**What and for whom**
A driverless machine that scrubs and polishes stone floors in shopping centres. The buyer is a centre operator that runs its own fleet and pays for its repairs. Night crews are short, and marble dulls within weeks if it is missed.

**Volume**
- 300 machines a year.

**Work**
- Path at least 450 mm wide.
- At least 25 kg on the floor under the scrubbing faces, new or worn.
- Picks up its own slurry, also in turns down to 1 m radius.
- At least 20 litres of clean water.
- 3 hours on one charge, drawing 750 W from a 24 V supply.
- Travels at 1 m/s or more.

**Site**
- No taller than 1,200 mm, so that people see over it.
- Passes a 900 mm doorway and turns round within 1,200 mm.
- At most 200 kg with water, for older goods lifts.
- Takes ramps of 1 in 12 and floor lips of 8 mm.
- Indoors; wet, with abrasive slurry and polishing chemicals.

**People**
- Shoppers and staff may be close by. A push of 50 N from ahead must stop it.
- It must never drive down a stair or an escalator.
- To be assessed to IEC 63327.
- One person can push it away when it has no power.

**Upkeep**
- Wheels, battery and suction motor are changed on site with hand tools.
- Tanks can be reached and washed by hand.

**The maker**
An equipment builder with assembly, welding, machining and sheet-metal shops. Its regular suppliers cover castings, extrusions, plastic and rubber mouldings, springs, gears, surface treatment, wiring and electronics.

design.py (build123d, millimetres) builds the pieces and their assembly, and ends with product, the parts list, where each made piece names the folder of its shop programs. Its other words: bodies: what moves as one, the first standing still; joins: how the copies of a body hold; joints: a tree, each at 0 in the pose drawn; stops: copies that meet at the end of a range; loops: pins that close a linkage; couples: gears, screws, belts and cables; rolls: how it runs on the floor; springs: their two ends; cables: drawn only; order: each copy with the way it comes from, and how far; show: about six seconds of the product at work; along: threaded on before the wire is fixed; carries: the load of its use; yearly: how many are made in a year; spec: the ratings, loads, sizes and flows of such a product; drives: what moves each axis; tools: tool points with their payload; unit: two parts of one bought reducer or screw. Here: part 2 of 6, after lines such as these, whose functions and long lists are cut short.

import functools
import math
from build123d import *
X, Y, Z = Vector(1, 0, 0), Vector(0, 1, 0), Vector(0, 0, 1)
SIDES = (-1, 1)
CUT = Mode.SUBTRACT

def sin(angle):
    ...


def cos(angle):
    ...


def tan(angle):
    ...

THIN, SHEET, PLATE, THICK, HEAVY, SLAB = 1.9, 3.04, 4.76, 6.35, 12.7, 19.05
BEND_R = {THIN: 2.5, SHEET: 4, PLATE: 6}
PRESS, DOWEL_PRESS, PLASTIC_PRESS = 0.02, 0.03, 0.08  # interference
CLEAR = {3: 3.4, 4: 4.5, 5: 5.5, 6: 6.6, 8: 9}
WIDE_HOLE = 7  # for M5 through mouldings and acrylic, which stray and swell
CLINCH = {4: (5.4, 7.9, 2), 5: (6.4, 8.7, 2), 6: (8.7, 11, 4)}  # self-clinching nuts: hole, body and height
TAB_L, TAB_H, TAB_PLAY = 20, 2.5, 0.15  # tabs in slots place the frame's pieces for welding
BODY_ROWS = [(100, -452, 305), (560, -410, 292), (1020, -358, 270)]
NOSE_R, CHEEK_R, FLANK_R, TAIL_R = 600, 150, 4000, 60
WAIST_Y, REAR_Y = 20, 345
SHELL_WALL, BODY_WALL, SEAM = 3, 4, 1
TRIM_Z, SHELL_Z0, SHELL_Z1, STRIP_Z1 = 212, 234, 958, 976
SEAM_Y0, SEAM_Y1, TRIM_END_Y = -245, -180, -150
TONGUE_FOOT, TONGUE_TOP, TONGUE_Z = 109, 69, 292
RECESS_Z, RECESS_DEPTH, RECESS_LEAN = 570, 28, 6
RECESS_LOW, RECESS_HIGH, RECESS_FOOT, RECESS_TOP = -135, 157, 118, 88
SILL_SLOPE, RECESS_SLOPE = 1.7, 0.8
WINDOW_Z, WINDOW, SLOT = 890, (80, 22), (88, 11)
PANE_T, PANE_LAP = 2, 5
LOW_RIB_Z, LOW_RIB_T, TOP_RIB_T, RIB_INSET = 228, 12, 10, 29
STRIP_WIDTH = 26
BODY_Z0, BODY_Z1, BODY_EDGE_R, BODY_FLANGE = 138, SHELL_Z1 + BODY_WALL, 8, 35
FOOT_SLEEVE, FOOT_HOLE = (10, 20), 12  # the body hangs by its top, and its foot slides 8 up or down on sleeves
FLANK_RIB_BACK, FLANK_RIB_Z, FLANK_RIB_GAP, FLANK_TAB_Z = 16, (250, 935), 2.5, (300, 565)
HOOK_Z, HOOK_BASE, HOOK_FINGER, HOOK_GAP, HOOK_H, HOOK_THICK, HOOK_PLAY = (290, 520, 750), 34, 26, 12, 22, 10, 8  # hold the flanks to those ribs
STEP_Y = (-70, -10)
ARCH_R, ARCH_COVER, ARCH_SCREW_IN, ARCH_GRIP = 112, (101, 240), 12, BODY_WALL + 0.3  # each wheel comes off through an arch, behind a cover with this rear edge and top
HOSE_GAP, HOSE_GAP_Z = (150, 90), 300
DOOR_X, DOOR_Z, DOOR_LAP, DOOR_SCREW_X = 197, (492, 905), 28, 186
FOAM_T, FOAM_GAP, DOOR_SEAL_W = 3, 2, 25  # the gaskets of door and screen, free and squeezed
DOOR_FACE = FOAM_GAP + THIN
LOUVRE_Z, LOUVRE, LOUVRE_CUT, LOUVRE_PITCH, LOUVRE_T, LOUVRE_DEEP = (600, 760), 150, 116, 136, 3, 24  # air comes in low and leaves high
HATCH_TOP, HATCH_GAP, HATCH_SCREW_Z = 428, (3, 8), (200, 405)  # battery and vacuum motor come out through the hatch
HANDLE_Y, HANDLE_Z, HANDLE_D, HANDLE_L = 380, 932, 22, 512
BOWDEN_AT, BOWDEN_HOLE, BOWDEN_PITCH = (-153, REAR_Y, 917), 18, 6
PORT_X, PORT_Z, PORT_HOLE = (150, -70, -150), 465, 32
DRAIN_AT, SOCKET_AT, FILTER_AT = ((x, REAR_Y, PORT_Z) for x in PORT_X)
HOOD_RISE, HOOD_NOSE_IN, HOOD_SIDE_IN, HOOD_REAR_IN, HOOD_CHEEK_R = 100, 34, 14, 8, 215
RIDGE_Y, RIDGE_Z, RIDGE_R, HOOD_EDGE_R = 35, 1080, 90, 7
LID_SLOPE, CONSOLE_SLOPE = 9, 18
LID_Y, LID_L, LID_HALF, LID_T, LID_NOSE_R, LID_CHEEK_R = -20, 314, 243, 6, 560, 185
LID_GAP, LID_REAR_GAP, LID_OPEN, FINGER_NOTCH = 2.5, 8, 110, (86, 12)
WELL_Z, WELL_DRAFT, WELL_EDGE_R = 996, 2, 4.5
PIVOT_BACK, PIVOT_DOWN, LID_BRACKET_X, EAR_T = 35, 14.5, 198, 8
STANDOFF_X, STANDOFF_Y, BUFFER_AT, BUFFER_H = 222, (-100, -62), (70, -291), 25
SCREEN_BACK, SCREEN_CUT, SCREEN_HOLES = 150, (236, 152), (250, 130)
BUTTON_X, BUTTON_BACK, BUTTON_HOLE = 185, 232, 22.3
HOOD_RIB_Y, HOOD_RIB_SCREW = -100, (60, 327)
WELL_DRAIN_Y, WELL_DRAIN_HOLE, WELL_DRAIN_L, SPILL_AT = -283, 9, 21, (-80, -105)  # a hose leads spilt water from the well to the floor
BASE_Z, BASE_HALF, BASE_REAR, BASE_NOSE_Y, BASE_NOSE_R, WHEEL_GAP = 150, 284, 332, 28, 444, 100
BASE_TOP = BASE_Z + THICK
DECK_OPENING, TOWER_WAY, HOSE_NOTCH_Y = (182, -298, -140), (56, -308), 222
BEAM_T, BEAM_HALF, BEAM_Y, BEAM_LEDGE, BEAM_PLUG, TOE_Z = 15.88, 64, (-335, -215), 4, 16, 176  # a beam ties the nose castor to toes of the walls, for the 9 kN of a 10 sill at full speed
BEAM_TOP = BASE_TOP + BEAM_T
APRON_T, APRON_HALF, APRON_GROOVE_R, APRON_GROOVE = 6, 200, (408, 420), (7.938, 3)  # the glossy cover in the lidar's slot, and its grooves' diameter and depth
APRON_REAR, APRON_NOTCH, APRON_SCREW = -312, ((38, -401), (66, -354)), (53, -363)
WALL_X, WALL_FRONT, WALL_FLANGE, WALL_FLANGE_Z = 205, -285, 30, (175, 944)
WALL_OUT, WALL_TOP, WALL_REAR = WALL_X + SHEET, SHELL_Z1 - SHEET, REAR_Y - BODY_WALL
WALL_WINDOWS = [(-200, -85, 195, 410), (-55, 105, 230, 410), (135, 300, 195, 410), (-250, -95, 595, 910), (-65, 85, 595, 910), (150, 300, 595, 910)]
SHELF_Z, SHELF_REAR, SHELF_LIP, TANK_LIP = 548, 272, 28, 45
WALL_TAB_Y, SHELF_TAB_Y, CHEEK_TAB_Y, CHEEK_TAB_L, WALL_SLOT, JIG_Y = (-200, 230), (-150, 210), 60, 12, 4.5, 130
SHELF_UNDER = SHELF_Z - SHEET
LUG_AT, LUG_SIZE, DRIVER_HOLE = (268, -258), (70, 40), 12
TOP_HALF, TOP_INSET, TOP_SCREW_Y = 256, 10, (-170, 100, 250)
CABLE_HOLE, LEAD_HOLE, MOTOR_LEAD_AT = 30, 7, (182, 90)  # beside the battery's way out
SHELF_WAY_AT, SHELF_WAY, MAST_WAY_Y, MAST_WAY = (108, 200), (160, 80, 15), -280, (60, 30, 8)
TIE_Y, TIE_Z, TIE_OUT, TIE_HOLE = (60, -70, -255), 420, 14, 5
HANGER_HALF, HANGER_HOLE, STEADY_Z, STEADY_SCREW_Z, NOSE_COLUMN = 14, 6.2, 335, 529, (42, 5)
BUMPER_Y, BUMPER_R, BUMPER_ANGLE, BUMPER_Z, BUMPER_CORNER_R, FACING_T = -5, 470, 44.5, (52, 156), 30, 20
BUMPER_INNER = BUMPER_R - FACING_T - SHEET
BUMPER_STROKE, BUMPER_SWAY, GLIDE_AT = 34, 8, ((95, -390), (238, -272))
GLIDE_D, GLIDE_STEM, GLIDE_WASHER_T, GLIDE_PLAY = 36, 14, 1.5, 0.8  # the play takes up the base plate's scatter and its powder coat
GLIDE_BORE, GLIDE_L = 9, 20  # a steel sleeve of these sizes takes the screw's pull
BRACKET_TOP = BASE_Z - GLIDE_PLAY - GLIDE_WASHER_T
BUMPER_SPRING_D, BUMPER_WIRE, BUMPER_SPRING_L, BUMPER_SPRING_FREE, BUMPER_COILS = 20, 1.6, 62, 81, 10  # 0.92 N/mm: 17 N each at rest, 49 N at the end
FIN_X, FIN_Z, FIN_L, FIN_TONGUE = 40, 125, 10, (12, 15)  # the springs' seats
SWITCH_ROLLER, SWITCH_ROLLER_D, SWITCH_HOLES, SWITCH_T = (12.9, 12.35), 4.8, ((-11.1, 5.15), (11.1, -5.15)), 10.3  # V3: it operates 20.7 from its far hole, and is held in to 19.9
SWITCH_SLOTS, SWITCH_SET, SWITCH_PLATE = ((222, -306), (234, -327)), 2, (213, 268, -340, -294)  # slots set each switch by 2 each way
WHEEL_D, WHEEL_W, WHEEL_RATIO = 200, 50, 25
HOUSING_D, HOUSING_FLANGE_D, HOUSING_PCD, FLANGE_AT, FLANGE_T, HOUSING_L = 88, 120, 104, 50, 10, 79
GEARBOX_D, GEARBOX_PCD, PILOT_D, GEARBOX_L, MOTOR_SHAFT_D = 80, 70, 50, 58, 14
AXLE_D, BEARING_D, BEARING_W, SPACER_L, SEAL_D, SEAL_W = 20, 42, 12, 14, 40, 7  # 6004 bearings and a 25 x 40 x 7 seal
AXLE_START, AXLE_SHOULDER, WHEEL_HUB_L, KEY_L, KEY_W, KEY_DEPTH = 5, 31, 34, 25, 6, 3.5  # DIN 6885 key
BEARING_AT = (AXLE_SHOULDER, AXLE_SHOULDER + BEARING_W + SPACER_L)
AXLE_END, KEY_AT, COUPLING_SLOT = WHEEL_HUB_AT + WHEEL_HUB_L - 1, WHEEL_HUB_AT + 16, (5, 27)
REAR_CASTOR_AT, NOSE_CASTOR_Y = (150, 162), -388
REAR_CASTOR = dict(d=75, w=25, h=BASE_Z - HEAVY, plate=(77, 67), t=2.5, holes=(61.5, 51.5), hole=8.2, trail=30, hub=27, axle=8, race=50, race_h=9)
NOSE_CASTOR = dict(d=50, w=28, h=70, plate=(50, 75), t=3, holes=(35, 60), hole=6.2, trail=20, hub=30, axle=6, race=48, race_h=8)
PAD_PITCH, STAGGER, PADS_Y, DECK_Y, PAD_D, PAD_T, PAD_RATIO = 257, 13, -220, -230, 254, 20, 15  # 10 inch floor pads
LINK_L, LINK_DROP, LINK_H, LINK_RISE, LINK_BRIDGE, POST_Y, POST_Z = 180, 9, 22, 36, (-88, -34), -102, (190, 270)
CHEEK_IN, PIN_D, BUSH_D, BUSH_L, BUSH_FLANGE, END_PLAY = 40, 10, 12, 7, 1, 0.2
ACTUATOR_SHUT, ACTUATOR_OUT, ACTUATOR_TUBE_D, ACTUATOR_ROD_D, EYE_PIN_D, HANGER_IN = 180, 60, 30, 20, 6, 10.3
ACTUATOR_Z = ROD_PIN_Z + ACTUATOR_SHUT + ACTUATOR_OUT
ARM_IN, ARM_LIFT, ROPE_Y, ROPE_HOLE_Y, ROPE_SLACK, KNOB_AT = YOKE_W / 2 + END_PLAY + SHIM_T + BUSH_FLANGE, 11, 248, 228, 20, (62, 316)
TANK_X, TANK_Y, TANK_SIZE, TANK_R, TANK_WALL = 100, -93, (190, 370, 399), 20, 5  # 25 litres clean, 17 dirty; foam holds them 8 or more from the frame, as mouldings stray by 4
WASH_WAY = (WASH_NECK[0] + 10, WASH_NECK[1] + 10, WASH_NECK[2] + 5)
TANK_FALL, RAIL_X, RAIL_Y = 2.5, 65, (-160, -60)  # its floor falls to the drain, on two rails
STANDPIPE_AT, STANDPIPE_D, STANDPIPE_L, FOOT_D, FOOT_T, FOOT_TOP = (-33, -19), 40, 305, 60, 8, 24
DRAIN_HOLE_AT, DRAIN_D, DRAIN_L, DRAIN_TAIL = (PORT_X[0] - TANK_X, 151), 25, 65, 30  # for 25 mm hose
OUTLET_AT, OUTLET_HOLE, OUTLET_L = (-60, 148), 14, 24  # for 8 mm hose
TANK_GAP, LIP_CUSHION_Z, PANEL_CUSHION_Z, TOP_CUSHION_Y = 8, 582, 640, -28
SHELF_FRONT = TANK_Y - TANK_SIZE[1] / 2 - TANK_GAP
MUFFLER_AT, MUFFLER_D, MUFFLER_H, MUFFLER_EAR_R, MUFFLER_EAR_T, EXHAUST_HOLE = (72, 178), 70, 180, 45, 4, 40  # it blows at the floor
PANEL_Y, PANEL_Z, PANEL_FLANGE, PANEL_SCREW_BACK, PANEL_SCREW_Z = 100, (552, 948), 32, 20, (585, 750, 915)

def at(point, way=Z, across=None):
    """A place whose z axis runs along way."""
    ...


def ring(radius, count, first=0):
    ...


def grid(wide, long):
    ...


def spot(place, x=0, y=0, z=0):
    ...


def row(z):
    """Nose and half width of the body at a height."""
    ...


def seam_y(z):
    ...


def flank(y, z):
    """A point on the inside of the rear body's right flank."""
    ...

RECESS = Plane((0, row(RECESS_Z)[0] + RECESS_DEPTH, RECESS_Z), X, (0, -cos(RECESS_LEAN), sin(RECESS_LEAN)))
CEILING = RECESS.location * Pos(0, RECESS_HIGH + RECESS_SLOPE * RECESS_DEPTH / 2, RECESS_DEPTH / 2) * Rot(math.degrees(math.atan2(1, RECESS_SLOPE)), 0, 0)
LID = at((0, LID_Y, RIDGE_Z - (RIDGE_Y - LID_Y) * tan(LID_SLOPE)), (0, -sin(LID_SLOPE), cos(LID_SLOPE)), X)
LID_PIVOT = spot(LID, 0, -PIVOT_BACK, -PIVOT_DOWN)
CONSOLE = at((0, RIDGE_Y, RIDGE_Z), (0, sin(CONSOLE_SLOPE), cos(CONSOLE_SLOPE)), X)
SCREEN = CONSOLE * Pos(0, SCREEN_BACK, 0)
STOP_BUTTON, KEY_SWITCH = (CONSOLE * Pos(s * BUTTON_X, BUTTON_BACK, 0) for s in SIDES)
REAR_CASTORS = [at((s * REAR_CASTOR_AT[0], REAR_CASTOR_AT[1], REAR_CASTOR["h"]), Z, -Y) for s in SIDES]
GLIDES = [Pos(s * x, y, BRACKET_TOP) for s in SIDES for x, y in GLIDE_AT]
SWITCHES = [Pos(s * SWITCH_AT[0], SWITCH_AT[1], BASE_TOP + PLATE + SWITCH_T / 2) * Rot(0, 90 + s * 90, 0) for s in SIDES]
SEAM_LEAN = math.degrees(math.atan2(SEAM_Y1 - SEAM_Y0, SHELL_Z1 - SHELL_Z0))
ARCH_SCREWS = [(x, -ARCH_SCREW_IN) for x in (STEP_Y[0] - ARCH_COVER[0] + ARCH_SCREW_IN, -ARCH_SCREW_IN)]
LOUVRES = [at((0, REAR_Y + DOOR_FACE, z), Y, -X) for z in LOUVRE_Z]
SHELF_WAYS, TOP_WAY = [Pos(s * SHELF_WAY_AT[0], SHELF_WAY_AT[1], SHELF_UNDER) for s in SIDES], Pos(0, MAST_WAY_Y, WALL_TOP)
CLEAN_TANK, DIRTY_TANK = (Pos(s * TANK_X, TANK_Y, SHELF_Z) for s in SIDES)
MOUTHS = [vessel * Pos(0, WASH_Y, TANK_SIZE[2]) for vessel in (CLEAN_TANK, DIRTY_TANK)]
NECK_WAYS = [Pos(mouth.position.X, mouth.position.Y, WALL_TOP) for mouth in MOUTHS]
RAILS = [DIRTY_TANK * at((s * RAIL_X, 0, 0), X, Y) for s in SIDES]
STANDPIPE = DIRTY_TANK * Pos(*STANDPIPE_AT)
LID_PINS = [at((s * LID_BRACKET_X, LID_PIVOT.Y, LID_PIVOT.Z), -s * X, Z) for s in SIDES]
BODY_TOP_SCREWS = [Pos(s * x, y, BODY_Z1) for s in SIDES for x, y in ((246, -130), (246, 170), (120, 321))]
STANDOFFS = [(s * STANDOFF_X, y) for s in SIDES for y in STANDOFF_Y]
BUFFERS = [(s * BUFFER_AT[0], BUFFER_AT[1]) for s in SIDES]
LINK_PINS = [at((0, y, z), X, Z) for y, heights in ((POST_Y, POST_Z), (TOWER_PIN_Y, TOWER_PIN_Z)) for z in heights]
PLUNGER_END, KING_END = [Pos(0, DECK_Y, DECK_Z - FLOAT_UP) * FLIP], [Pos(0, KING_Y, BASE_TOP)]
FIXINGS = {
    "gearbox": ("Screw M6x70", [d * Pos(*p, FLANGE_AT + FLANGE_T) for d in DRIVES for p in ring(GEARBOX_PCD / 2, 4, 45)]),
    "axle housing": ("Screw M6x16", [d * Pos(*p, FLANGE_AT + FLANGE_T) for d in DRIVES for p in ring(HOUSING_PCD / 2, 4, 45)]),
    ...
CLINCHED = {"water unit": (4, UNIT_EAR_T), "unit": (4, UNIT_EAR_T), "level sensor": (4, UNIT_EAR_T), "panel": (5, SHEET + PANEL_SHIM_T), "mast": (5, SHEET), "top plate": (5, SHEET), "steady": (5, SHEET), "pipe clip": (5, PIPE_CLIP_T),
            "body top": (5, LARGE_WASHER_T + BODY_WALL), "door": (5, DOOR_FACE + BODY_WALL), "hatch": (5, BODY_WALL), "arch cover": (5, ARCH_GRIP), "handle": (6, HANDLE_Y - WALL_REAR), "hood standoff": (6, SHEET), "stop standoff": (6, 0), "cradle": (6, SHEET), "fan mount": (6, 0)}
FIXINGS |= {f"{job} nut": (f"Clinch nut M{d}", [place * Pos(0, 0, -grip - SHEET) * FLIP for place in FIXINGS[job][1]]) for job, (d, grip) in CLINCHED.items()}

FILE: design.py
# Features

def outline(points, plane=Plane.XY):
    """A face through corners (u, v) or (u, v, radius)."""
    corners, ends, edges = [Vector(p[0], p[1]) for p in points], [], []
    for k, p in enumerate(points):
        c = corners[k]
        a, b = (corners[k - 1] - c).normalized(), (corners[(k + 1) % len(points)] - c).normalized()
        if len(p) > 2 and p[2]:
            half = a.get_angle(b) / 2
            ends.append((c + a * (p[2] / tan(half)), c + b * (p[2] / tan(half))))
            edges.append(Edge.make_three_point_arc(ends[-1][0], c + (a + b).normalized() * (p[2] / sin(half) - p[2]), ends[-1][1]))
        else:
            ends.append((c, c))
    edges += [Edge.make_line(ends[k - 1][1], ends[k][0]) for k in range(len(ends)) if (ends[k - 1][1] - ends[k][0]).length > 1e-6]
    return plane.location * Face(Wire(edges))


def oblong(u0, u1, v0, v1, radius=0):
    return [(u0, v0, radius), (u1, v0, radius), (u1, v1, radius), (u0, v1, radius)]


def mirrored(points):
    """The corners of a right half, followed by those of the left."""
    return [*points, *((-p[0], *p[1:]) for p in reversed(points))]


def plate(points, plane, start, end, mode=Mode.ADD):
    """An outline on a plane, extruded between two distances from it."""
    extrude(outline(points, plane.offset(start)), amount=end - start, dir=plane.z_dir, mode=mode)


def folded(points, t):
    """The section of a sheet bent along points; its thickness lies to their left."""
    line = [Vector(*p) for p in points]
    left = [Z.cross((b - a).normalized()) for a, b in zip(line, line[1:])]
    near, far = [], []
    for k, p in enumerate(line):
        a, b = left[max(k - 1, 0)], left[min(k, len(left) - 1)]
        q, turn = p + (a + b) * (t / (1 + a.dot(b))), a.cross(b).Z
        near.append((p.X, p.Y, turn and BEND_R[t] + t * (turn > 0)))
        far.append((q.X, q.Y, turn and BEND_R[t] + t * (turn < 0)))
    return near + far[::-1]


def chamfered(profile):
    """A turned outline of (diameter, z) or (diameter, z, chamfer), as (radius, z)."""
    corners, out = [Vector(p[0] / 2, p[1]) for p in profile], []
    for k, (p, c) in enumerate(zip(profile, corners)):
        ends = [c + (corners[j % len(corners)] - c).normalized() * p[2] for j in (k - 1, k + 1)] if len(p) > 2 else [c]
        out += [(e.X, e.Y) for e in ends]
    return out


def turned(profile, mode=Mode.ADD):
    revolve(outline(chamfered(profile), Plane.XZ), Axis.Z, mode=mode)


def sector(r0, r1, z0, z1, half_angle, mode=Mode.ADD):
    """A rolled band about the z axis, centred on +x."""
    revolve(Rot(0, 0, -half_angle) * outline(oblong(r0, r1, z0, z1), Plane.XZ), Axis.Z, 2 * half_angle, mode=mode)


def disc(d, z0, z1, where=((0, 0),), mode=Mode.ADD):
    """Cylinders along z, at points (x, y) or at places."""
    with Locations(*[(p if isinstance(p, Location) else Pos(*p)) * Pos(0, 0, (z0 + z1) / 2) for p in where]):
        Cylinder(d / 2, z1 - z0, mode=mode)


def holes(d, *jobs, deep=26):
    """Holes on the axes of the fixings that do these jobs."""
    disc(d, -deep, 1, [place for job in jobs for place in FIXINGS[job][1]], CUT)


def nut_holes(*jobs):
    """Holes for the clinch nuts of these jobs."""
    for job in jobs:
        holes(CLINCH[CLINCHED[job][0]][0], f"{job} nut", deep=SHEET)


def centred(wide, long, radius=0, grow=0):
    return oblong(-wide / 2 - grow, wide / 2 + grow, -long / 2 - grow, long / 2 + grow, radius + grow)


def block(x0, x1, y0, y1, z0, z1, radius=0, mode=Mode.ADD):
    plate(oblong(x0, x1, y0, y1, radius), Plane.XY, z0, z1, mode)


def hexagon(flats, z0, z1, mode=Mode.ADD):
    plate(ring(flats / 2 / cos(30), 6), Plane.XY, z0, z1, mode)


def slot(place, wide, travel, z0, z1, mode=CUT):
    """A round-ended slot at a place, in which a pin can go so far each way along x."""
    plate(centred(wide + 2 * travel, wide, wide / 2), Plane(place), z0, z1, mode)


def arcs(points, radii):
    """A closed wire, anticlockwise through points; each side bulges at its radius, or is straight."""
    edges = []
    for a, b, r in zip(points, [*points[1:], points[0]], radii):
        bulge = r and (b - a).cross(Z).normalized() * (r - math.sqrt(r * r - (b - a).length ** 2 / 4))
        edges.append(Edge.make_three_point_arc(a, (a + b) / 2 + bulge, b) if r else Edge.make_line(a, b))
    return Wire(edges)


def plan(nose, half, inset=0, rear=REAR_Y, cheek=CHEEK_R):
    """The body's outline from above: nose, cheeks, flanks and tail corners are arcs that run into each other."""
    n, f = Vector(0, nose + NOSE_R), Vector(half - FLANK_R, WAIST_Y)
    a, b, d, u = NOSE_R - cheek, FLANK_R - cheek, (f - n).length, (f - n).normalized()
    run = (a * a - b * b + d * d) / (2 * d)
    c = n + u * run + Z.cross(u) * math.sqrt(a * a - run * run)
    t = Vector(f.X + math.sqrt((FLANK_R - TAIL_R) ** 2 - (rear - TAIL_R - f.Y) ** 2), rear - TAIL_R)
    right = [c + (c - n).normalized() * (cheek - inset), c + (c - f).normalized() * (cheek - inset), t + (t - f).normalized() * (TAIL_R - inset), Vector(t.X, rear - inset)]
    radii = [cheek - inset, FLANK_R - inset, TAIL_R - inset]
    return arcs([*right, *(Vector(-p.X, p.Y) for p in right[::-1])], [*radii, None, *radii[::-1], NOSE_R - inset])


def course(level, inset, z0, z1, mode=Mode.ADD):
    """The body's plan at one level, set in by inset and extruded."""
    extrude(Pos(0, 0, z0) * Face(plan(*row(level), inset)), amount=z1 - z0, dir=Z, mode=mode)


SIDE_VIEW, FRONT_VIEW = Plane.YZ, Plane.XZ  # (y, z) along +x, and (x, z) along -y


# Outer bodies; each is set in by a wall to give the room inside

@functools.cache
def hull(inset):
    return Solid.make_loft([Pos(0, 0, z) * plan(nose, half, inset) for z, nose, half in BODY_ROWS])


def recess(grow):
    rings = []
    for out in (-grow, 45):
        sill, side = (slope * out + grow * math.hypot(1, slope) for slope in (SILL_SLOPE, RECESS_SLOPE))
        corners = [(RECESS_FOOT + (RECESS_TOP - RECESS_FOOT) * (v - RECESS_LOW) / (RECESS_HIGH - RECESS_LOW) + side, v, 16 + side) for v in (RECESS_LOW - sill, RECESS_HIGH + side)]
        rings.append(outline(mirrored(corners), RECESS.offset(out)).outer_wire())
    scoop = Solid.make_loft(rings, ruled=True)
    return scoop.fillet(6 + grow, min(scoop.faces(), key=lambda f: RECESS.to_local_coords(f.center()).Z).edges())


@functools.cache
def front_body(inset):
    nose = hull(inset).faces().sort_by(Axis.Y)[0]
    with BuildPart() as front:
        add(hull(inset))
        block(-400, 400, -500, SEAM_Y1 + 60, SHELL_Z0 - 60, SHELL_Z1 + 40, mode=Mode.INTERSECT)
        add(recess(inset), mode=CUT)
        rim = front.edges().filter_by(lambda e: abs(e.center().X) < 160 and abs(e.center().Z - RECESS_Z) < 220 and all(nose.distance_to(e @ t) < 0.01 for t in (0, 0.5, 1)))
        fillet(rim, 7 - inset)
    return front.part


@functools.cache
def rear_body(inset):
    with BuildPart() as body:
        add(hull(inset))
        block(-400, 400, -500, 400, BODY_Z0 + inset, BODY_Z1 - inset, mode=Mode.INTERSECT)
        ends = body.faces().sort_by(Axis.Z)
        fillet(ends[0].edges() + ends[-1].edges(), BODY_EDGE_R - inset)
    return body.part


def lid_outline(gap, rear_gap, long=LID_L):
    nose, corner = Vector(0, LID_NOSE_R - long), 10 + gap
    cheek = Vector(LID_HALF - LID_CHEEK_R, nose.Y - math.sqrt((LID_NOSE_R - LID_CHEEK_R) ** 2 - (LID_HALF - LID_CHEEK_R) ** 2))
    right = [cheek + (cheek - nose).normalized() * (LID_CHEEK_R + gap), Vector(LID_HALF + gap, cheek.Y), Vector(LID_HALF + gap, rear_gap - corner), Vector(LID_HALF + gap - corner, rear_gap)]
    radii = [LID_CHEEK_R + gap, None, corner]
    return arcs([*right, *(Vector(-p.X, p.Y) for p in right[::-1])], [*radii, None, *radii[::-1], LID_NOSE_R + gap])


def well(grow):
    mouth = Pos(0, 0, 8) * LID * lid_outline(LID_GAP + grow + 0.4, LID_REAR_GAP + grow + 0.4)
    floor = Pos(0, LID_Y, WELL_Z - grow) * lid_outline(LID_GAP + grow - WELL_DRAFT, LID_REAR_GAP + grow - WELL_DRAFT, LID_L * cos(LID_SLOPE) - WELL_DRAFT)
    basin = Solid.make_loft([floor, mouth], ruled=True)
    return basin.fillet(4 + grow, basin.faces().sort_by(Axis.Z)[0].edges())


def hood_plan(z, inset):
    (nose, half), k = row(STRIP_Z1), (z - STRIP_Z1) / HOOD_RISE
    return Pos(0, 0, z) * plan(nose + k * HOOD_NOSE_IN, half - k * HOOD_SIDE_IN, inset, REAR_Y - 1 - k * HOOD_REAR_IN, CHEEK_R + k * (HOOD_CHEEK_R - CHEEK_R))


@functools.cache
def hood_body(inset):
    rings = [hood_plan(STRIP_Z1 + k * HOOD_RISE, inset) for k in (-0.4, 1.1)]
    front, back = (Plane(place).offset(-inset) for place in (LID, CONSOLE))
    crest = front.intersect(back).intersect(SIDE_VIEW)
    roof = [(-420, 900), (400, 900), (400, crest.Z - (400 - crest.Y) * tan(CONSOLE_SLOPE)), (crest.Y, crest.Z, RIDGE_R - inset), (-420, crest.Z - (420 + crest.Y) * tan(LID_SLOPE))]
    with BuildPart() as hood:
        add(Solid.make_loft(rings, ruled=True))
        plate(roof, SIDE_VIEW, -400, 400, Mode.INTERSECT)
        tops = hood.faces().filter_by(lambda f: f.normal_at().Z > 0.8)
        fillet([e for top in tops for e in top.edges() if sum(e in other.edges() for other in tops) == 1], HOOD_EDGE_R - inset)
        add(well(inset), mode=CUT)
        top = hood.faces().filter_by(front).sort_by(SortBy.AREA)[-1]
        fillet(top.inner_wires()[0].edges(), WELL_EDGE_R - inset)
    return hood.part


# Covers

def tongue(gap, z0):
    slope = (TONGUE_FOOT - TONGUE_TOP) / (TONGUE_Z - SHELL_Z0)
    return [(TONGUE_FOOT - slope * (z - SHELL_Z0) - gap, z) for z in (z0, TONGUE_Z - gap)]


NOTCH = mirrored([tongue(0, SHELL_Z0 - 15)[0], (*tongue(0, 0)[1], 4)])
SLOT_Z, SHELL_TOP = CEILING.position.Z, SHELL_Z1 - SEAM / 2
WINDOWS = [oblong(-long / 2, long / 2, z - high / 2, z + high / 2, high / 2) for z, (long, high) in ((WINDOW_Z, WINDOW), (SLOT_Z, SLOT))]


def make_front_shell():
    with BuildPart() as shell:
        add(front_body(0))
        add(front_body(SHELL_WALL), mode=CUT)
        plate([(-500, SHELL_Z0), (SEAM_Y0, SHELL_Z0), (seam_y(SHELL_TOP), SHELL_TOP), (-500, SHELL_TOP)], SIDE_VIEW, -400, 400, Mode.INTERSECT)
        for opening in (NOTCH, *WINDOWS):
            plate(opening, FRONT_VIEW, 300, 500, CUT)
    return shell.part


TRIM_TOP = SHELL_Z0 - SEAM
TRIM_EDGE = mirrored([(330, TRIM_TOP), (*tongue(SEAM, TRIM_TOP)[0], 4), (*tongue(SEAM, 0)[1], 3)])


def make_trim():
    with BuildPart() as trim:
        add(hull(0))
        add(hull(SHELL_WALL), mode=CUT)
        plate([(-330, TRIM_Z), (330, TRIM_Z), *TRIM_EDGE], FRONT_VIEW, -TRIM_END_Y, 500, Mode.INTERSECT)
    return trim.part


def make_low_rib():
    with BuildPart() as rib:  # bonded behind the seam of shell and trim
        course(LOW_RIB_Z + LOW_RIB_T, SHELL_WALL, LOW_RIB_Z, LOW_RIB_Z + LOW_RIB_T)
        block(-400, 400, LUG_AT[1] + 12, 400, 0, 300, mode=CUT)
        with BuildPart(mode=CUT):
            course(LOW_RIB_Z + LOW_RIB_T, RIB_INSET, 0, 300)
            for s in SIDES:
                plate([(s * x, y) for x, y in ((LUG_AT[0] - 14, 0), (LUG_AT[0] - 14, -400), (400, -400), (400, 0))], Plane.XY, 0, 300, CUT)
        holes(6, "low insert")
    return rib.part


def make_top_rib():
    with BuildPart() as rib:
        course(WALL_TOP, SHELL_WALL, WALL_TOP - TOP_RIB_T, WALL_TOP)
        course(WALL_TOP, RIB_INSET, 900, 1000, CUT)
        block(-400, 400, SEAM_Y1 - 25, 400, 900, 1000, mode=CUT)
        holes(6, "rib insert")
    return rib.part


PANE_R = NOSE_R - SHELL_WALL
PANE_LEAN = math.degrees(math.atan2(row(WINDOW_Z + 10)[0] - row(WINDOW_Z - 10)[0], 20))
PANE_ANGLE = math.degrees((WINDOW[0] / 2 + PANE_LAP) / PANE_R)
UPPER_PANE = Pos(0, row(WINDOW_Z)[0] + SHELL_WALL, WINDOW_Z) * Rot(-PANE_LEAN, 0, 0) * Pos(0, PANE_R, 0) * Rot(0, 0, -90)


def make_upper_pane():
    with BuildPart() as pane:
        sector(PANE_R - PANE_T, PANE_R, -WINDOW[1] / 2 - PANE_LAP, WINDOW[1] / 2 + PANE_LAP, PANE_ANGLE)
    return pane.part


def make_lower_pane():
    with BuildPart() as pane:
        block(-SLOT[0] / 2 - PANE_LAP, SLOT[0] / 2 + PANE_LAP, -11, 11, -SHELL_WALL - PANE_T, -SHELL_WALL, 3)
    return pane.part


def make_light_strip():
    with BuildPart() as strip:
        course((SHELL_Z1 + STRIP_Z1) / 2, 0, SHELL_Z1, STRIP_Z1)
        course((SHELL_Z1 + STRIP_Z1) / 2, STRIP_WIDTH, 900, 1000, CUT)
        block(-400, 400, SEAM_Y1, 400, 900, 1000, mode=CUT)
        holes(WIDE_HOLE, "strip")
    return strip.part


BODY_FRONT_EDGE = [(ARCH_R, TRIM_Z - ARCH_R - 4), (ARCH_R, TRIM_Z, ARCH_R), (TRIM_END_Y + SEAM, TRIM_Z), (TRIM_END_Y + SEAM, SHELL_Z0, 3.2), (SEAM_Y0 + SEAM, SHELL_Z0), (SEAM_Y1 + SEAM, BODY_Z1 - 16), (SEAM_Y1 + SEAM, BODY_Z1 + 20)]
TOP_OPENING = mirrored([(row(BODY_Z1)[1] - BODY_FLANGE - 3, SEAM_Y1 - 30), (row(BODY_Z1)[1] - BODY_FLANGE - 3, REAR_Y - BODY_FLANGE, 50)])
FOOT_HALF = row(BODY_Z0)[1] - BODY_EDGE_R - 2
FOOT_OPENING = mirrored([(FOOT_HALF, WHEEL_GAP - 10), (FOOT_HALF, ARCH_R + 5, 10), (FOOT_HALF - 32, ARCH_R + 5), (FOOT_HALF - 32, REAR_Y - BODY_FLANGE, 40)])
HATCH_OPENING = mirrored([(DOOR_X + HATCH_GAP[0], BODY_Z0 - 20), (DOOR_X + HATCH_GAP[0], HATCH_TOP + HATCH_GAP[1], 15)])
DOOR_OPENING = oblong(DOOR_LAP - DOOR_X, DOOR_X - DOOR_LAP, DOOR_Z[0] + DOOR_LAP, DOOR_Z[1] - DOOR_LAP, 15)


def make_rear_body():
    with BuildPart() as body:
        add(rear_body(0))
        add(rear_body(BODY_WALL), mode=CUT)
        plate([*BODY_FRONT_EDGE, (-500, BODY_Z1 + 20), (-500, BODY_FRONT_EDGE[0][1])], SIDE_VIEW, -400, 400, CUT)
        plate(TOP_OPENING, Plane.XY, BODY_Z1 - 7, BODY_Z1 + 1, CUT)
        plate(FOOT_OPENING, Plane.XY, BODY_Z0 - 1, BODY_Z0 + 9, CUT)
        for opening in (HATCH_OPENING, DOOR_OPENING):
            plate(opening, FRONT_VIEW, -400, -300, CUT)
        disc(PORT_HOLE, -10, 10, [at(point, Y) for point in (SOCKET_AT, DRAIN_AT, FILTER_AT)], CUT)
        disc(BOWDEN_HOLE, -10, 10, [at(BOWDEN_AT, Y)], CUT)
        holes(WIDE_HOLE, "body top", "door", "hood rib", deep=9)
        holes(CLEAR[5], "arch cover", deep=8)
        holes(FOOT_HOLE, "body foot")
        holes(HANDLE_D, "handle", deep=45)  # the handle's feet go through to the steel
    return body.part


HOOK = [(-HOOK_BASE, 0), (0, 0), (0, HOOK_GAP, 3.5), (HOOK_FINGER - 10, HOOK_GAP), (HOOK_FINGER, HOOK_GAP + 3.5, 1), (HOOK_FINGER, HOOK_H - 3.5, 1), (HOOK_FINGER - 10, HOOK_H), (12 - HOOK_BASE, HOOK_H, 5)]


def make_flank_hook():
    with BuildPart() as hook:  # welded inside the flank on a jig; its finger enters a slot of the rib as the body slides on
        plate(HOOK, Plane.XY, -HOOK_THICK / 2, HOOK_THICK / 2)
    return hook.part


def make_arch_cover():
    (rear, top), (front, foot) = ARCH_COVER, STEP_Y
    edge = [(rear, top, 8), (front, top, 8), (front, TRIM_Z, 20), (foot, BODY_Z0, 8), (rear, BODY_Z0, 4)]
    with BuildPart() as cover_plate:
        plate([(y - rear, z - top, r) for y, z, r in edge], Plane.XY, -SHEET / 2, SHEET / 2)
        disc(CLINCH[5][0], -SHEET, SHEET, ARCH_SCREWS, CUT)
    return cover_plate.part


def make_battery_hatch():
    hose_gap = [(HOSE_GAP[1], HOSE_GAP_Z, 30), (HOSE_GAP[0], BODY_Z0 + 40, 20), (HOSE_GAP[0], BODY_Z0, 5)]
    with BuildPart() as hatch:  # it lies flush in the body, on the walls' flanges
        plate(mirrored([*hose_gap, (DOOR_X, BODY_Z0, 5), (DOOR_X, HATCH_TOP, 12)]), FRONT_VIEW, -REAR_Y, -WALL_REAR)
        holes(WIDE_HOLE, "hatch")
    return hatch.part


def make_rear_door():
    with BuildPart() as door:
        plate(oblong(-DOOR_X, DOOR_X, *DOOR_Z, 12), FRONT_VIEW, -REAR_Y - DOOR_FACE, -REAR_Y - FOAM_GAP)
        for louvre in LOUVRES:
            plate(centred(LOUVRE_CUT, LOUVRE_CUT, 3), Plane(louvre), -THIN, 0, CUT)
        holes(CLEAR[5], "door")
        holes(CLEAR[4], "cuff clip", "louvre")
    return door.part


def make_door_seal():
    face = REAR_Y + FOAM_GAP
    with BuildPart() as seal:
        plate(oblong(-DOOR_X, DOOR_X, *DOOR_Z, 12), FRONT_VIEW, -face, FOAM_T - face)
        plate(oblong(DOOR_SEAL_W - DOOR_X, DOOR_X - DOOR_SEAL_W, DOOR_Z[0] + DOOR_SEAL_W, DOOR_Z[1] - DOOR_SEAL_W), FRONT_VIEW, -face, FOAM_T - face, CUT)
        holes(CLEAR[5], "door")
    return seal.part


def make_hood():
    with BuildPart() as hood:
        add(hood_body(0))
        add(hood_body(SHELL_WALL), mode=CUT)
        split(bisect_by=Plane.XY.offset(BODY_Z1))
        block(-400, 400, -400, SEAM_Y1 + SEAM, 900, STRIP_Z1 + SEAM / 2, mode=CUT)  # the light strip shows here
        for mouth in MOUTHS:
            plate(centred(*WASH_WAY), Plane(mouth), 30, 50, CUT)
        disc(CLEAR[6], WELL_Z - 5, WELL_Z + 1, STANDOFFS + BUFFERS, CUT)
        plate(oblong(*(s * size / 2 for size in SCREEN_CUT for s in SIDES), 7), Plane(SCREEN), -6, 2, CUT)
        disc(BUTTON_HOLE, -6, 2, (STOP_BUTTON, KEY_SWITCH), CUT)
        disc(WELL_DRAIN_HOLE, WELL_Z - 5, WELL_Z + 1, [(0, WELL_DRAIN_Y)], CUT)
        holes(CLEAR[4], "screen", deep=6)
    return hood.part


def make_hood_rib():
    top = BODY_Z1 + TOP_RIB_T
    with BuildPart() as rib:  # bonded in the hood's rim; it seats on the rear body's flat top and closes the seam
        extrude(Face(hood_plan(top, SHELL_WALL + 0.05)), amount=TOP_RIB_T, dir=-Z)
        extrude(Face(hood_plan(top, RIB_INSET)), amount=TOP_RIB_T, dir=-Z, mode=CUT)
        block(-400, 400, -400, HOOD_RIB_Y, 900, 1000, mode=CUT)
        disc(19, 0, TOP_RIB_T, BODY_TOP_SCREWS, CUT)
        holes(6, "hood insert")
    return rib.part


def make_lid():
    notch_r = (FINGER_NOTCH[0] ** 2 / 4 + FINGER_NOTCH[1] ** 2) / (2 * FINGER_NOTCH[1])
    with BuildPart() as lid:
        extrude(Face(lid_outline(0, 0)), amount=LID_T, dir=-Z)
        disc(2 * notch_r, -LID_T, 0, [(0, FINGER_NOTCH[1] - LID_L - notch_r)], CUT)
    return lid.part


def make_lid_ear():
    top = PIVOT_DOWN - LID_T
    with BuildPart() as ear:
        plate([(-95, top), (-95, top - 6), (-10, -11, 20), (11, -11, 10), (11, top)], SIDE_VIEW, -EAR_T / 2, EAR_T / 2)
        disc(8.2, -EAR_T, EAR_T, [at((0, 0, 0), X)], CUT)
    return ear.part

def lid_bracket(side):
    """The open lid's tail comes to rest against the bracket's rear edge."""
    y, z, tail = LID_PIVOT.Y, LID_PIVOT.Z, LID_OPEN - LID_SLOPE
    reach = PIVOT_DOWN - LID_T
    stop = lambda down: (y + reach * sin(tail) + down * cos(tail), z + reach * cos(tail) - down * sin(tail))
    knee = WELL_Z + SHEET + BEND_R[SHEET] + 2
    front, rear = STANDOFF_Y[0] - 10, stop(PIVOT_BACK + 8)[0]
    with BuildPart() as bracket:
        plate(folded([(LID_BRACKET_X, z + 20), (LID_BRACKET_X, WELL_Z), (STANDOFF_X + 10, WELL_Z)], SHEET), FRONT_VIEW, -rear, -front)
        plate([(front, WELL_Z), (rear, WELL_Z), stop(PIVOT_BACK + 8), stop(PIVOT_BACK - 12), (y + 7, z + 8, 7), (y - 7, z + 6, 7), (front, knee + 12), (front, knee)], SIDE_VIEW, 0, 300, Mode.INTERSECT)
        disc(6.2, -5, 1, [LID_PINS[1]], CUT)
        holes(CLEAR[6], "hood")
        if side < 0:
            mirror(about=Plane.YZ, mode=Mode.REPLACE)
    return bracket.part


def make_left_lid_bracket():
    return lid_bracket(-1)


def make_right_lid_bracket():
    return lid_bracket(1)


def bumper_band(r0, r1):
    with BuildPart() as band:
        sector(r0, r1, *BUMPER_Z, BUMPER_ANGLE)
        fillet(band.faces().sort_by(Axis.Z)[0].edges().filter_by(GeomType.LINE), BUMPER_CORNER_R)
    return band.part


# The bumper hangs on four glides, which two springs press into the front points of diamond-shaped holes; there the outer glides hold both switches in.
# A push of 40 N from ahead, a corner or the side moves a glide back, and after 2 its switch opens. The other 32 are the way in which the robot stops from 0.3 m/s,
# to which lidar and cameras slow it near anything: 12 in the 40 ms that safety relay (10), brake relay (10) and brakes (20) take, and 16 under the brakes.
# The rear points centre it again, so the springs stand straight at their shortest.
def make_bumper_facing():
    return bumper_band(BUMPER_R - FACING_T, BUMPER_R)


def make_bumper_strip():
    return bumper_band(BUMPER_INNER, BUMPER_R - FACING_T)


def make_bumper_bracket():
    (x0, y0), (x1, y1) = GLIDE_AT
    with BuildPart() as bracket:
        plate([(x0 - 20, -470), (x0 - 20, y0 + 18, 12), (x0 + 40, y0 + 18, 40), (x1 - 18, y1 - 40, 30), (x1 - 18, y1 + 16, 12), (x1 + 16, y1 + 16, 12), (x1 + 16, -470)], Plane.XY, -PLATE / 2, PLATE / 2)
        disc(2 * BUMPER_INNER, -PLATE, PLATE, [(0, BUMPER_Y)], Mode.INTERSECT)
        disc(6, -PLATE, PLATE, GLIDE_AT, CUT)
    return bracket.part


GLIDE_NECK = BASE_TOP - BRACKET_TOP
GLIDE_OUTSIDE = [(GLIDE_STEM, 0, 0.5), (GLIDE_STEM, GLIDE_NECK), (GLIDE_D, GLIDE_NECK, 0.5), (GLIDE_D, GLIDE_L, 0.5)]


def make_bumper_glide():
    with BuildPart() as glide:
        turned([(GLIDE_BORE, 0), *GLIDE_OUTSIDE, (GLIDE_BORE, GLIDE_L)])
    return glide.part


def make_glide_washer():
    return ring_part(GLIDE_D, GLIDE_STEM + 0.4, 0, GLIDE_WASHER_T)


def make_spring_fin():
    long, half = FIN_TONGUE[0], FIN_TONGUE[1] / 2
    with BuildPart() as fin:
        plate([(-FIN_L, -12), (0, -12), (0, -half), (long, 1.5 - half, 3), (long, half - 1.5, 3), (0, half), (0, BASE_Z - FIN_Z), (-FIN_L, BASE_Z - FIN_Z)], Plane.XY, -SHEET / 2, SHEET / 2)
    return fin.part


def make_bumper_spring():
    return tube(BUMPER_SPRING_D, BUMPER_WIRE, BUMPER_SPRING_L)


def make_switch_plate():
    x0, x1, y0, y1 = SWITCH_PLATE
    with BuildPart() as carrier_plate:
        plate([(x0, y0, 4), (x1 - 24, y0, 4), (x1, y0 + 20, 4), (x1, y1, 4), (x0, y1, 4)], Plane.XY, -PLATE / 2, PLATE / 2)
        disc(3, -PLATE, PLATE, [tuple(spot(SWITCHES[1], *p))[:2] for p in SWITCH_HOLES], CUT)
        for x, y in SWITCH_SLOTS:
            slot(at((x, y, 0), Z, Y), CLEAR[4], SWITCH_SET, -PLATE, PLATE)
    return carrier_plate.part



POST_BACK, POST_TAB_X = POST_Y + 24, 22
KING_HOLE, KING_SINK = 8.5, 18  # the battery slides over the king pin's screw
OPENING_FRONT = [TOWER_WAY + (6,), (TOWER_WAY[0] + 16, DECK_OPENING[1], 12), (*DECK_OPENING[:2], 25)]
JIG_HOLES = [(0, NOSE_CASTOR_Y), (26, JIG_Y), *(tuple(spot(c, s * REAR_CASTOR["holes"][0] / 2, s * REAR_CASTOR["holes"][1] / 2))[:2] for c in REAR_CASTORS for s in SIDES)]  # bolts hold pads, column and king plate for welding


def make_base_plate():
    right = [(BASE_HALF, -500), (BASE_HALF, -WHEEL_GAP, 8), (WALL_OUT, -WHEEL_GAP), (WALL_OUT, WHEEL_GAP), (BASE_HALF, WHEEL_GAP, 8),
             (BASE_HALF, 270), (245, BASE_REAR), (HOSE_GAP[0], BASE_REAR, 8), (HOSE_GAP[0], HOSE_NOTCH_Y, 20)]
    half, _, rear = DECK_OPENING
    r = GLIDE_STEM / 2
    point, shoulder = r / cos(45), BUMPER_SWAY + r - r / cos(45)
    diamond = [(0, -point, r), (BUMPER_SWAY + r, shoulder, r), (BUMPER_SWAY + r, BUMPER_STROKE - shoulder, r)]
    with BuildPart() as base:
        plate(mirrored(right), Plane.XY, BASE_Z, BASE_TOP)
        with BuildPart(mode=Mode.INTERSECT):
            disc(2 * BASE_NOSE_R, BASE_Z, BASE_TOP, [(0, BASE_NOSE_Y)])
            block(-400, 400, -WHEEL_GAP - 50, 400, BASE_Z, BASE_TOP)
        plate(mirrored([*OPENING_FRONT, (half, rear, 15)]), Plane.XY, BASE_Z, BASE_TOP, CUT)
        for s in SIDES:
            block(-WALL_OUT - THICK + 1, WALL_OUT + THICK - 1, s * CHEEK_TAB_Y - CHEEK_TAB_L / 2, s * CHEEK_TAB_Y + CHEEK_TAB_L / 2, BASE_Z, BASE_TOP)
            plate(centred(TAB_L, PLATE, 0, TAB_PLAY), Plane(Pos(s * POST_TAB_X, POST_BACK - PLATE / 2, BASE_Z)), 0, THICK, CUT)
            for y in WALL_TAB_Y:
                plate(centred(WALL_SLOT, TAB_L, 0, TAB_PLAY), Plane(Pos(s * (WALL_OUT - WALL_SLOT / 2), y, BASE_Z)), 0, THICK, CUT)
        for glide in GLIDES:
            plate([*diamond, (0, BUMPER_STROKE + point, r), *mirrored(diamond)[3:-1]], Plane(glide), 0, GLIDE_NECK, CUT)
        disc(CABLE_HOLE, 0, THICK, FIXINGS["grommet"][1], CUT)
        disc(EXHAUST_HOLE, BASE_Z, BASE_TOP, [MUFFLER_AT], CUT)
        disc(10.5, BASE_Z, BASE_TOP, [SPILL_AT], CUT)
        disc(CLEAR[8], BASE_Z, BASE_TOP, JIG_HOLES, CUT)
        disc(DRIVER_HOLE, BASE_Z, BASE_TOP, [(s * LUG_AT[0], LUG_AT[1]) for s in SIDES], CUT)  # a driver reaches the front shell's screws through these
        with Locations(*KING_END):
            CounterSinkHole(KING_HOLE / 2, KING_SINK / 2, counter_sink_angle=90)
        holes(6, "battery", "battery stop")
        holes(5, "body foot", "muffler", deep=30)
        holes(CLEAR[4], "drop sensor")
        holes(4, "switch plate")
        holes(LEAD_HOLE, "lead sleeve")
    return base.part


def make_nose_beam():
    """Welded all round on the base plate, through its plug hole over the column, and to both walls."""
    front, rear = BEAM_Y
    with BuildPart() as beam:
        plate(mirrored([(BEAM_HALF, -500), (BEAM_HALF, front, 30), (WALL_X - TAB_PLAY, front), (WALL_X - TAB_PLAY, rear), (DECK_OPENING[0], rear, 8), *OPENING_FRONT[::-1]]), Plane.XY, BASE_TOP, BEAM_TOP)
        disc(2 * (BASE_NOSE_R - BEAM_LEDGE), BASE_TOP, BEAM_TOP, [(0, BASE_NOSE_Y)], Mode.INTERSECT)
        disc(BEAM_PLUG, BASE_TOP, BEAM_TOP, JIG_HOLES[:1], CUT)
        holes(5, "lidar bracket", "apron")
    return beam.part


def apron_outline():
    """Its right half, from the notch for the lidar and its bracket to the tip."""
    (lidar_x, lidar_y), (foot_x, foot_y) = APRON_NOTCH
    tip = BASE_NOSE_Y - math.sqrt(BASE_NOSE_R ** 2 - APRON_HALF ** 2)
    return [(lidar_x, lidar_y, 30), (lidar_x, foot_y), (foot_x, foot_y, 4), (foot_x, APRON_REAR), (APRON_HALF, APRON_REAR), (APRON_HALF, tip)]


def make_apron():
    top, (ball, deep) = BEAM_TOP + APRON_T, APRON_GROOVE
    with BuildPart() as apron:
        plate(mirrored([*apron_outline()[:-1], (APRON_HALF, -500)]), Plane.XY, BEAM_TOP, top)
        disc(2 * BASE_NOSE_R, BEAM_TOP, top, [(0, BASE_NOSE_Y)], Mode.INTERSECT)
        with Locations((0, BASE_NOSE_Y, top - deep + ball / 2)):
            for radius in APRON_GROOVE_R:
                Torus(radius, ball / 2, mode=CUT)
        holes(CLEAR[5], "apron")
    return apron.part


def wall(side):
    flange_y, relief = (TOP_SCREW_Y[0] - 30, TOP_SCREW_Y[2] + 20), BEND_R[SHEET] + SHEET
    edge, top = WALL_REAR - relief - 2, WALL_TOP - relief - 2
    with BuildPart() as side_wall:
        plate([(WALL_FRONT, TOE_Z, 22), (BEAM_Y[0], TOE_Z, 5), (BEAM_Y[0], BASE_TOP), (edge, BASE_TOP), (edge, top), (WALL_FRONT + 25, top), (WALL_FRONT, top - 45)], SIDE_VIEW, WALL_X, WALL_OUT)
        plate(folded([(WALL_OUT, top - 5), (WALL_OUT, WALL_TOP - SHEET), (WALL_X + WALL_FLANGE, WALL_TOP - SHEET)], SHEET), FRONT_VIEW, -flange_y[1], -flange_y[0])
        plate(folded([(WALL_OUT, edge - 5), (WALL_OUT, WALL_REAR), (WALL_X - WALL_FLANGE, WALL_REAR)], SHEET), Plane.XY, *WALL_FLANGE_Z)
        for window in WALL_WINDOWS:
            plate(oblong(*window, 25), SIDE_VIEW, WALL_X, WALL_OUT, CUT)
        for y in WALL_TAB_Y:
            block(WALL_X, WALL_OUT, y - TAB_L / 2, y + TAB_L / 2, BASE_Z + 1, BASE_TOP)
        slots = [(y, SHELF_Z - SHEET / 2, SHEET, 0) for y in SHELF_TAB_Y] + [(LUG_AT[1], LOW_RIB_Z - THICK / 2, THICK, 0)]
        for y, z, t, lean in slots + [(seam_y(z) + FLANK_RIB_BACK, z, SHEET, 90 - SEAM_LEAN) for z in FLANK_TAB_Z]:
            plate(centred(TAB_L, t, 0, TAB_PLAY), Plane((WALL_X, y, z), (0, cos(lean), sin(lean)), X), 0, SHEET, CUT)
        if side < 0:
            mirror(about=Plane.YZ, mode=Mode.REPLACE)
        holes(CLEAR[5], "panel", deep=4)
        holes(TIE_HOLE, "tie", deep=4)
        nut_holes("water unit", "top plate", "door", "hatch", "hood standoff", "handle", "cradle")
    return side_wall.part


def make_left_wall():
    return wall(-1)


def make_right_wall():
    return wall(1)


def make_shelf():
    with BuildPart() as shelf:
        plate(folded([(SHELF_REAR, SHELF_Z - SHELF_LIP), (SHELF_REAR, SHELF_Z), (SHELF_FRONT, SHELF_Z), (SHELF_FRONT, SHELF_Z + TANK_LIP)], SHEET), SIDE_VIEW, -WALL_X, WALL_X)
        for y in SHELF_TAB_Y:
            block(-WALL_X - TAB_H, WALL_X + TAB_H, y - TAB_L / 2, y + TAB_L / 2, SHELF_UNDER, SHELF_Z)
        for x, y in ((s * (HANGER_IN + PLATE / 2), y) for s in SIDES for y in (DECK_Y, ROPE_Y)):
            plate(centred(PLATE, TAB_L, 0, TAB_PLAY), Plane(Pos(x, y, SHELF_UNDER)), 0, SHEET, CUT)
        for rail in RAILS:
            plate(centred(TAB_L, PLATE, 0, TAB_PLAY), Plane(spot(rail, sum(RAIL_Y) / 2), Y, Z), -SHEET, 0, CUT)
        for d, place in ((FOOT_D + 16, STANDPIPE), (DRAIN_D + 20, DIRTY_TANK * Pos(*DRAIN_HOLE_AT)), (OUTLET_HOLE + 16, CLEAN_TANK * Pos(*OUTLET_AT))):
            disc(d, -SHEET, 0, [place], CUT)
        for way in SHELF_WAYS:
            plate(centred(*SHELF_WAY), Plane(way), 0, SHEET, CUT)
        nut_holes("steady", "pipe clip")
    return shelf.part


def tank_floor(y):
    """The height of the recovery tank's underside above the shelf."""
    return (TANK_SIZE[1] / 2 - TANK_R - y) * tan(TANK_FALL)


def make_tank_rail():
    (front, rear), middle = RAIL_Y, sum(RAIL_Y) / 2
    with BuildPart() as rail:
        plate([(front, 0), (rear, 0), (rear, tank_floor(rear), 3), (front, tank_floor(front), 3)], Plane.XY, -PLATE / 2, PLATE / 2)
        block(middle - TAB_L / 2, middle + TAB_L / 2, -TAB_H, 0, -PLATE / 2, PLATE / 2)
    return rail.part


def make_wheel_cheek():
    with BuildPart() as cheek:
        block(-66, 115, -75, 75, FLANGE_AT - THICK, FLANGE_AT, 20)
        disc(HOUSING_D + 0.3, 0, FLANGE_AT, mode=CUT)
        disc(6, 0, FLANGE_AT, ring(HOUSING_PCD / 2, 4, 45), CUT)
        for s in SIDES:
            plate(centred(THICK, CHEEK_TAB_L, 0, TAB_PLAY), Plane(Pos(BASE_Z + THICK / 2 - WHEEL_D / 2, s * CHEEK_TAB_Y)), 0, FLANGE_AT, CUT)
    return cheek.part


def castor_pad(castor, thread, jig_hole=False):
    with BuildPart() as pad:
        plate(centred(*castor["plate"], 6, 2), Plane.XY, 0, HEAVY)
        disc(thread, 0, HEAVY, grid(*castor["holes"]), CUT)
        if jig_hole:
            disc(CLEAR[8], 0, HEAVY, mode=CUT)
    return pad.part


def make_castor_pad():
    return castor_pad(REAR_CASTOR, 8)


def make_nose_pad():
    return castor_pad(NOSE_CASTOR, 6, jig_hole=True)


NOSE_COLUMN_L = BASE_Z - NOSE_CASTOR["h"] - HEAVY


def make_nose_column():
    return tube(*NOSE_COLUMN, NOSE_COLUMN_L)


def make_link_post():
    half, back = CHEEK_IN + PLATE, POST_BACK
    with BuildPart() as post:
        plate(folded([(half, POST_Y - 14), (half, back), (-half, back), (-half, POST_Y - 14)], PLATE), Plane.XY, BASE_TOP, POST_Z[1] + 16)
        for s in SIDES:
            block(s * POST_TAB_X - TAB_L / 2, s * POST_TAB_X + TAB_L / 2, back - PLATE, back, BASE_Z + 1, BASE_TOP)
        disc(PIN_D, -half, half, LINK_PINS[:2], CUT)
    return post.part


def make_hanger():
    top = SHELF_UNDER - ACTUATOR_Z
    with BuildPart() as hanger:
        plate([(-HANGER_HALF, -HANGER_HALF + 3, 10), (top, -HANGER_HALF - 2), (top, HANGER_HALF + 2), (-HANGER_HALF, HANGER_HALF - 3, 10)], Plane.XY, 0, PLATE)
        block(top, top + TAB_H, -TAB_L / 2, TAB_L / 2, 0, PLATE)
        disc(HANGER_HOLE, 0, PLATE, mode=CUT)
    return hanger.part


def make_shell_lug():
    with BuildPart() as lug:
        inner = WALL_OUT - LUG_AT[0]
        plate([(inner, -LUG_SIZE[1] / 2), (inner + LUG_SIZE[0], -LUG_SIZE[1] / 2, 10), (inner + LUG_SIZE[0], LUG_SIZE[1] / 2, 10), (inner, LUG_SIZE[1] / 2)], Plane.XY, -THICK, 0)
        block(inner - TAB_H, inner, -TAB_L / 2, TAB_L / 2, -THICK, 0)
        disc(WIDE_HOLE, -THICK, 0, mode=CUT)
    return lug.part


def make_flank_rib():
    def up(z):
        return (z - SHELL_Z0) / cos(SEAM_LEAN)

    def skin(z):
        return flank(seam_y(z) + FLANK_RIB_BACK, z).X

    low, high = FLANK_RIB_Z
    with BuildPart() as rib:
        plate([(WALL_OUT, up(low)), *((skin(z) - FLANK_RIB_GAP, up(z), 6 * (z != HOOK_Z[1])) for z in (low, HOOK_Z[1], high)), (WALL_OUT, up(high))], Plane.XY, -SHEET / 2, SHEET / 2)
        for z in FLANK_TAB_Z:
            block(WALL_OUT - TAB_H, WALL_OUT, up(z) - TAB_L / 2, up(z) + TAB_L / 2, -SHEET / 2, SHEET / 2)
        for z in HOOK_Z:
            block(skin(z) - HOOK_H - 1, skin(z) - HOOK_GAP + 1, up(z) - HOOK_THICK / 2 - HOOK_PLAY, up(z) + HOOK_THICK / 2 + HOOK_PLAY, -SHEET, SHEET, 2, CUT)
    return rib.part


def make_top_plate():
    with BuildPart() as top:
        course(SHELL_Z1, TOP_INSET, WALL_TOP, SHELL_Z1)
        block(-TOP_HALF, TOP_HALF, -400, 400, WALL_TOP, SHELL_Z1, mode=Mode.INTERSECT)
        for way in NECK_WAYS:
            plate(centred(*WASH_WAY), Plane(way), 0, SHEET, CUT)
        block(-195, 195, PANEL_Y + 20, 295, WALL_TOP, SHELL_Z1, 25, CUT)
        for s in SIDES:
            block(s * TANK_X - 60, s * TANK_X + 60, TOP_CUSHION_Y + 25, 80, WALL_TOP, SHELL_Z1, 25, CUT)
        plate(centred(*MAST_WAY), Plane(TOP_WAY), 0, SHEET, CUT)
        holes(CLEAR[5], "top plate", "mast", "strip")
        holes(CLEAR[6], "hood standoff")
        holes(WIDE_HOLE, "hood rib")
        nut_holes("body top", "stop standoff")
    return top.part


def make_actuator_steady():
    with BuildPart() as steady:
        plate(folded([(ROPE_Y - 24, STEADY_Z), (SHELF_REAR + SHEET, STEADY_Z), (SHELF_REAR + SHEET, STEADY_SCREW_Z + 10)], SHEET), SIDE_VIEW, -28, 28)
        disc(ACTUATOR_TUBE_D + 0.4, STEADY_Z, STEADY_Z + SHEET, [(0, ROPE_Y)], CUT)
        holes(CLEAR[5], "steady", deep=4)
    return steady.part


# Traction

CIRCLIP_T, CIRCLIP_GROOVE = 1.75, (44.5, 1.85)  # DIN 472
HOUSING_OUTSIDE = [(HOUSING_D, 0, 1), (HOUSING_D, FLANGE_AT), (HOUSING_FLANGE_D, FLANGE_AT, 1), (HOUSING_FLANGE_D, FLANGE_AT + FLANGE_T, 1), (56, FLANGE_AT + FLANGE_T), (56, HOUSING_L, 1)]
BEARING_BORE = BEARING_D + 0.01  # H7: the standing outer rings slide in, so that no press force goes through the balls
HOUSING_BORE = [(PILOT_D, 0, 0.5), (PILOT_D, 4), (BEARING_BORE, 4, 1), (BEARING_BORE, BEARING_AT[1] + BEARING_W), (36, BEARING_AT[1] + BEARING_W), (36, HOUSING_L - SEAL_W)]
SEAL_BORE = [(SEAL_D, HOUSING_L, 0.5), (SEAL_D, HOUSING_L - SEAL_W)]


def make_axle_housing():
    with BuildPart() as housing:
        turned(HOUSING_OUTSIDE + SEAL_BORE + HOUSING_BORE[::-1])
        disc(CIRCLIP_GROOVE[0], BEARING_AT[0] - CIRCLIP_GROOVE[1], BEARING_AT[0], mode=CUT)
        disc(CLEAR[6], 0, HOUSING_L, ring(GEARBOX_PCD / 2, 4, 45) + ring(HOUSING_PCD / 2, 4, 45), CUT)
    return housing.part


AXLE_HEAD_D, AXLE_BORE_END, END_THREAD = 26, 28, 18
AXLE_SEAT_D, AXLE_SEAT_END, AXLE_RELIEF = AXLE_D + PRESS / 2, BEARING_AT[1] + BEARING_W, (AXLE_D - 0.4, BEARING_AT[0] + BEARING_W + 1, BEARING_AT[1] - 1)  # k6 only under the bearings
AXLE_OUTSIDE = [(AXLE_HEAD_D, AXLE_START, 0.5), (AXLE_HEAD_D, AXLE_SHOULDER, 0.5), (AXLE_SEAT_D, AXLE_SHOULDER), (AXLE_SEAT_D, AXLE_SEAT_END), (AXLE_D - PRESS, AXLE_SEAT_END + 1), (AXLE_D - PRESS, AXLE_END, 1)]
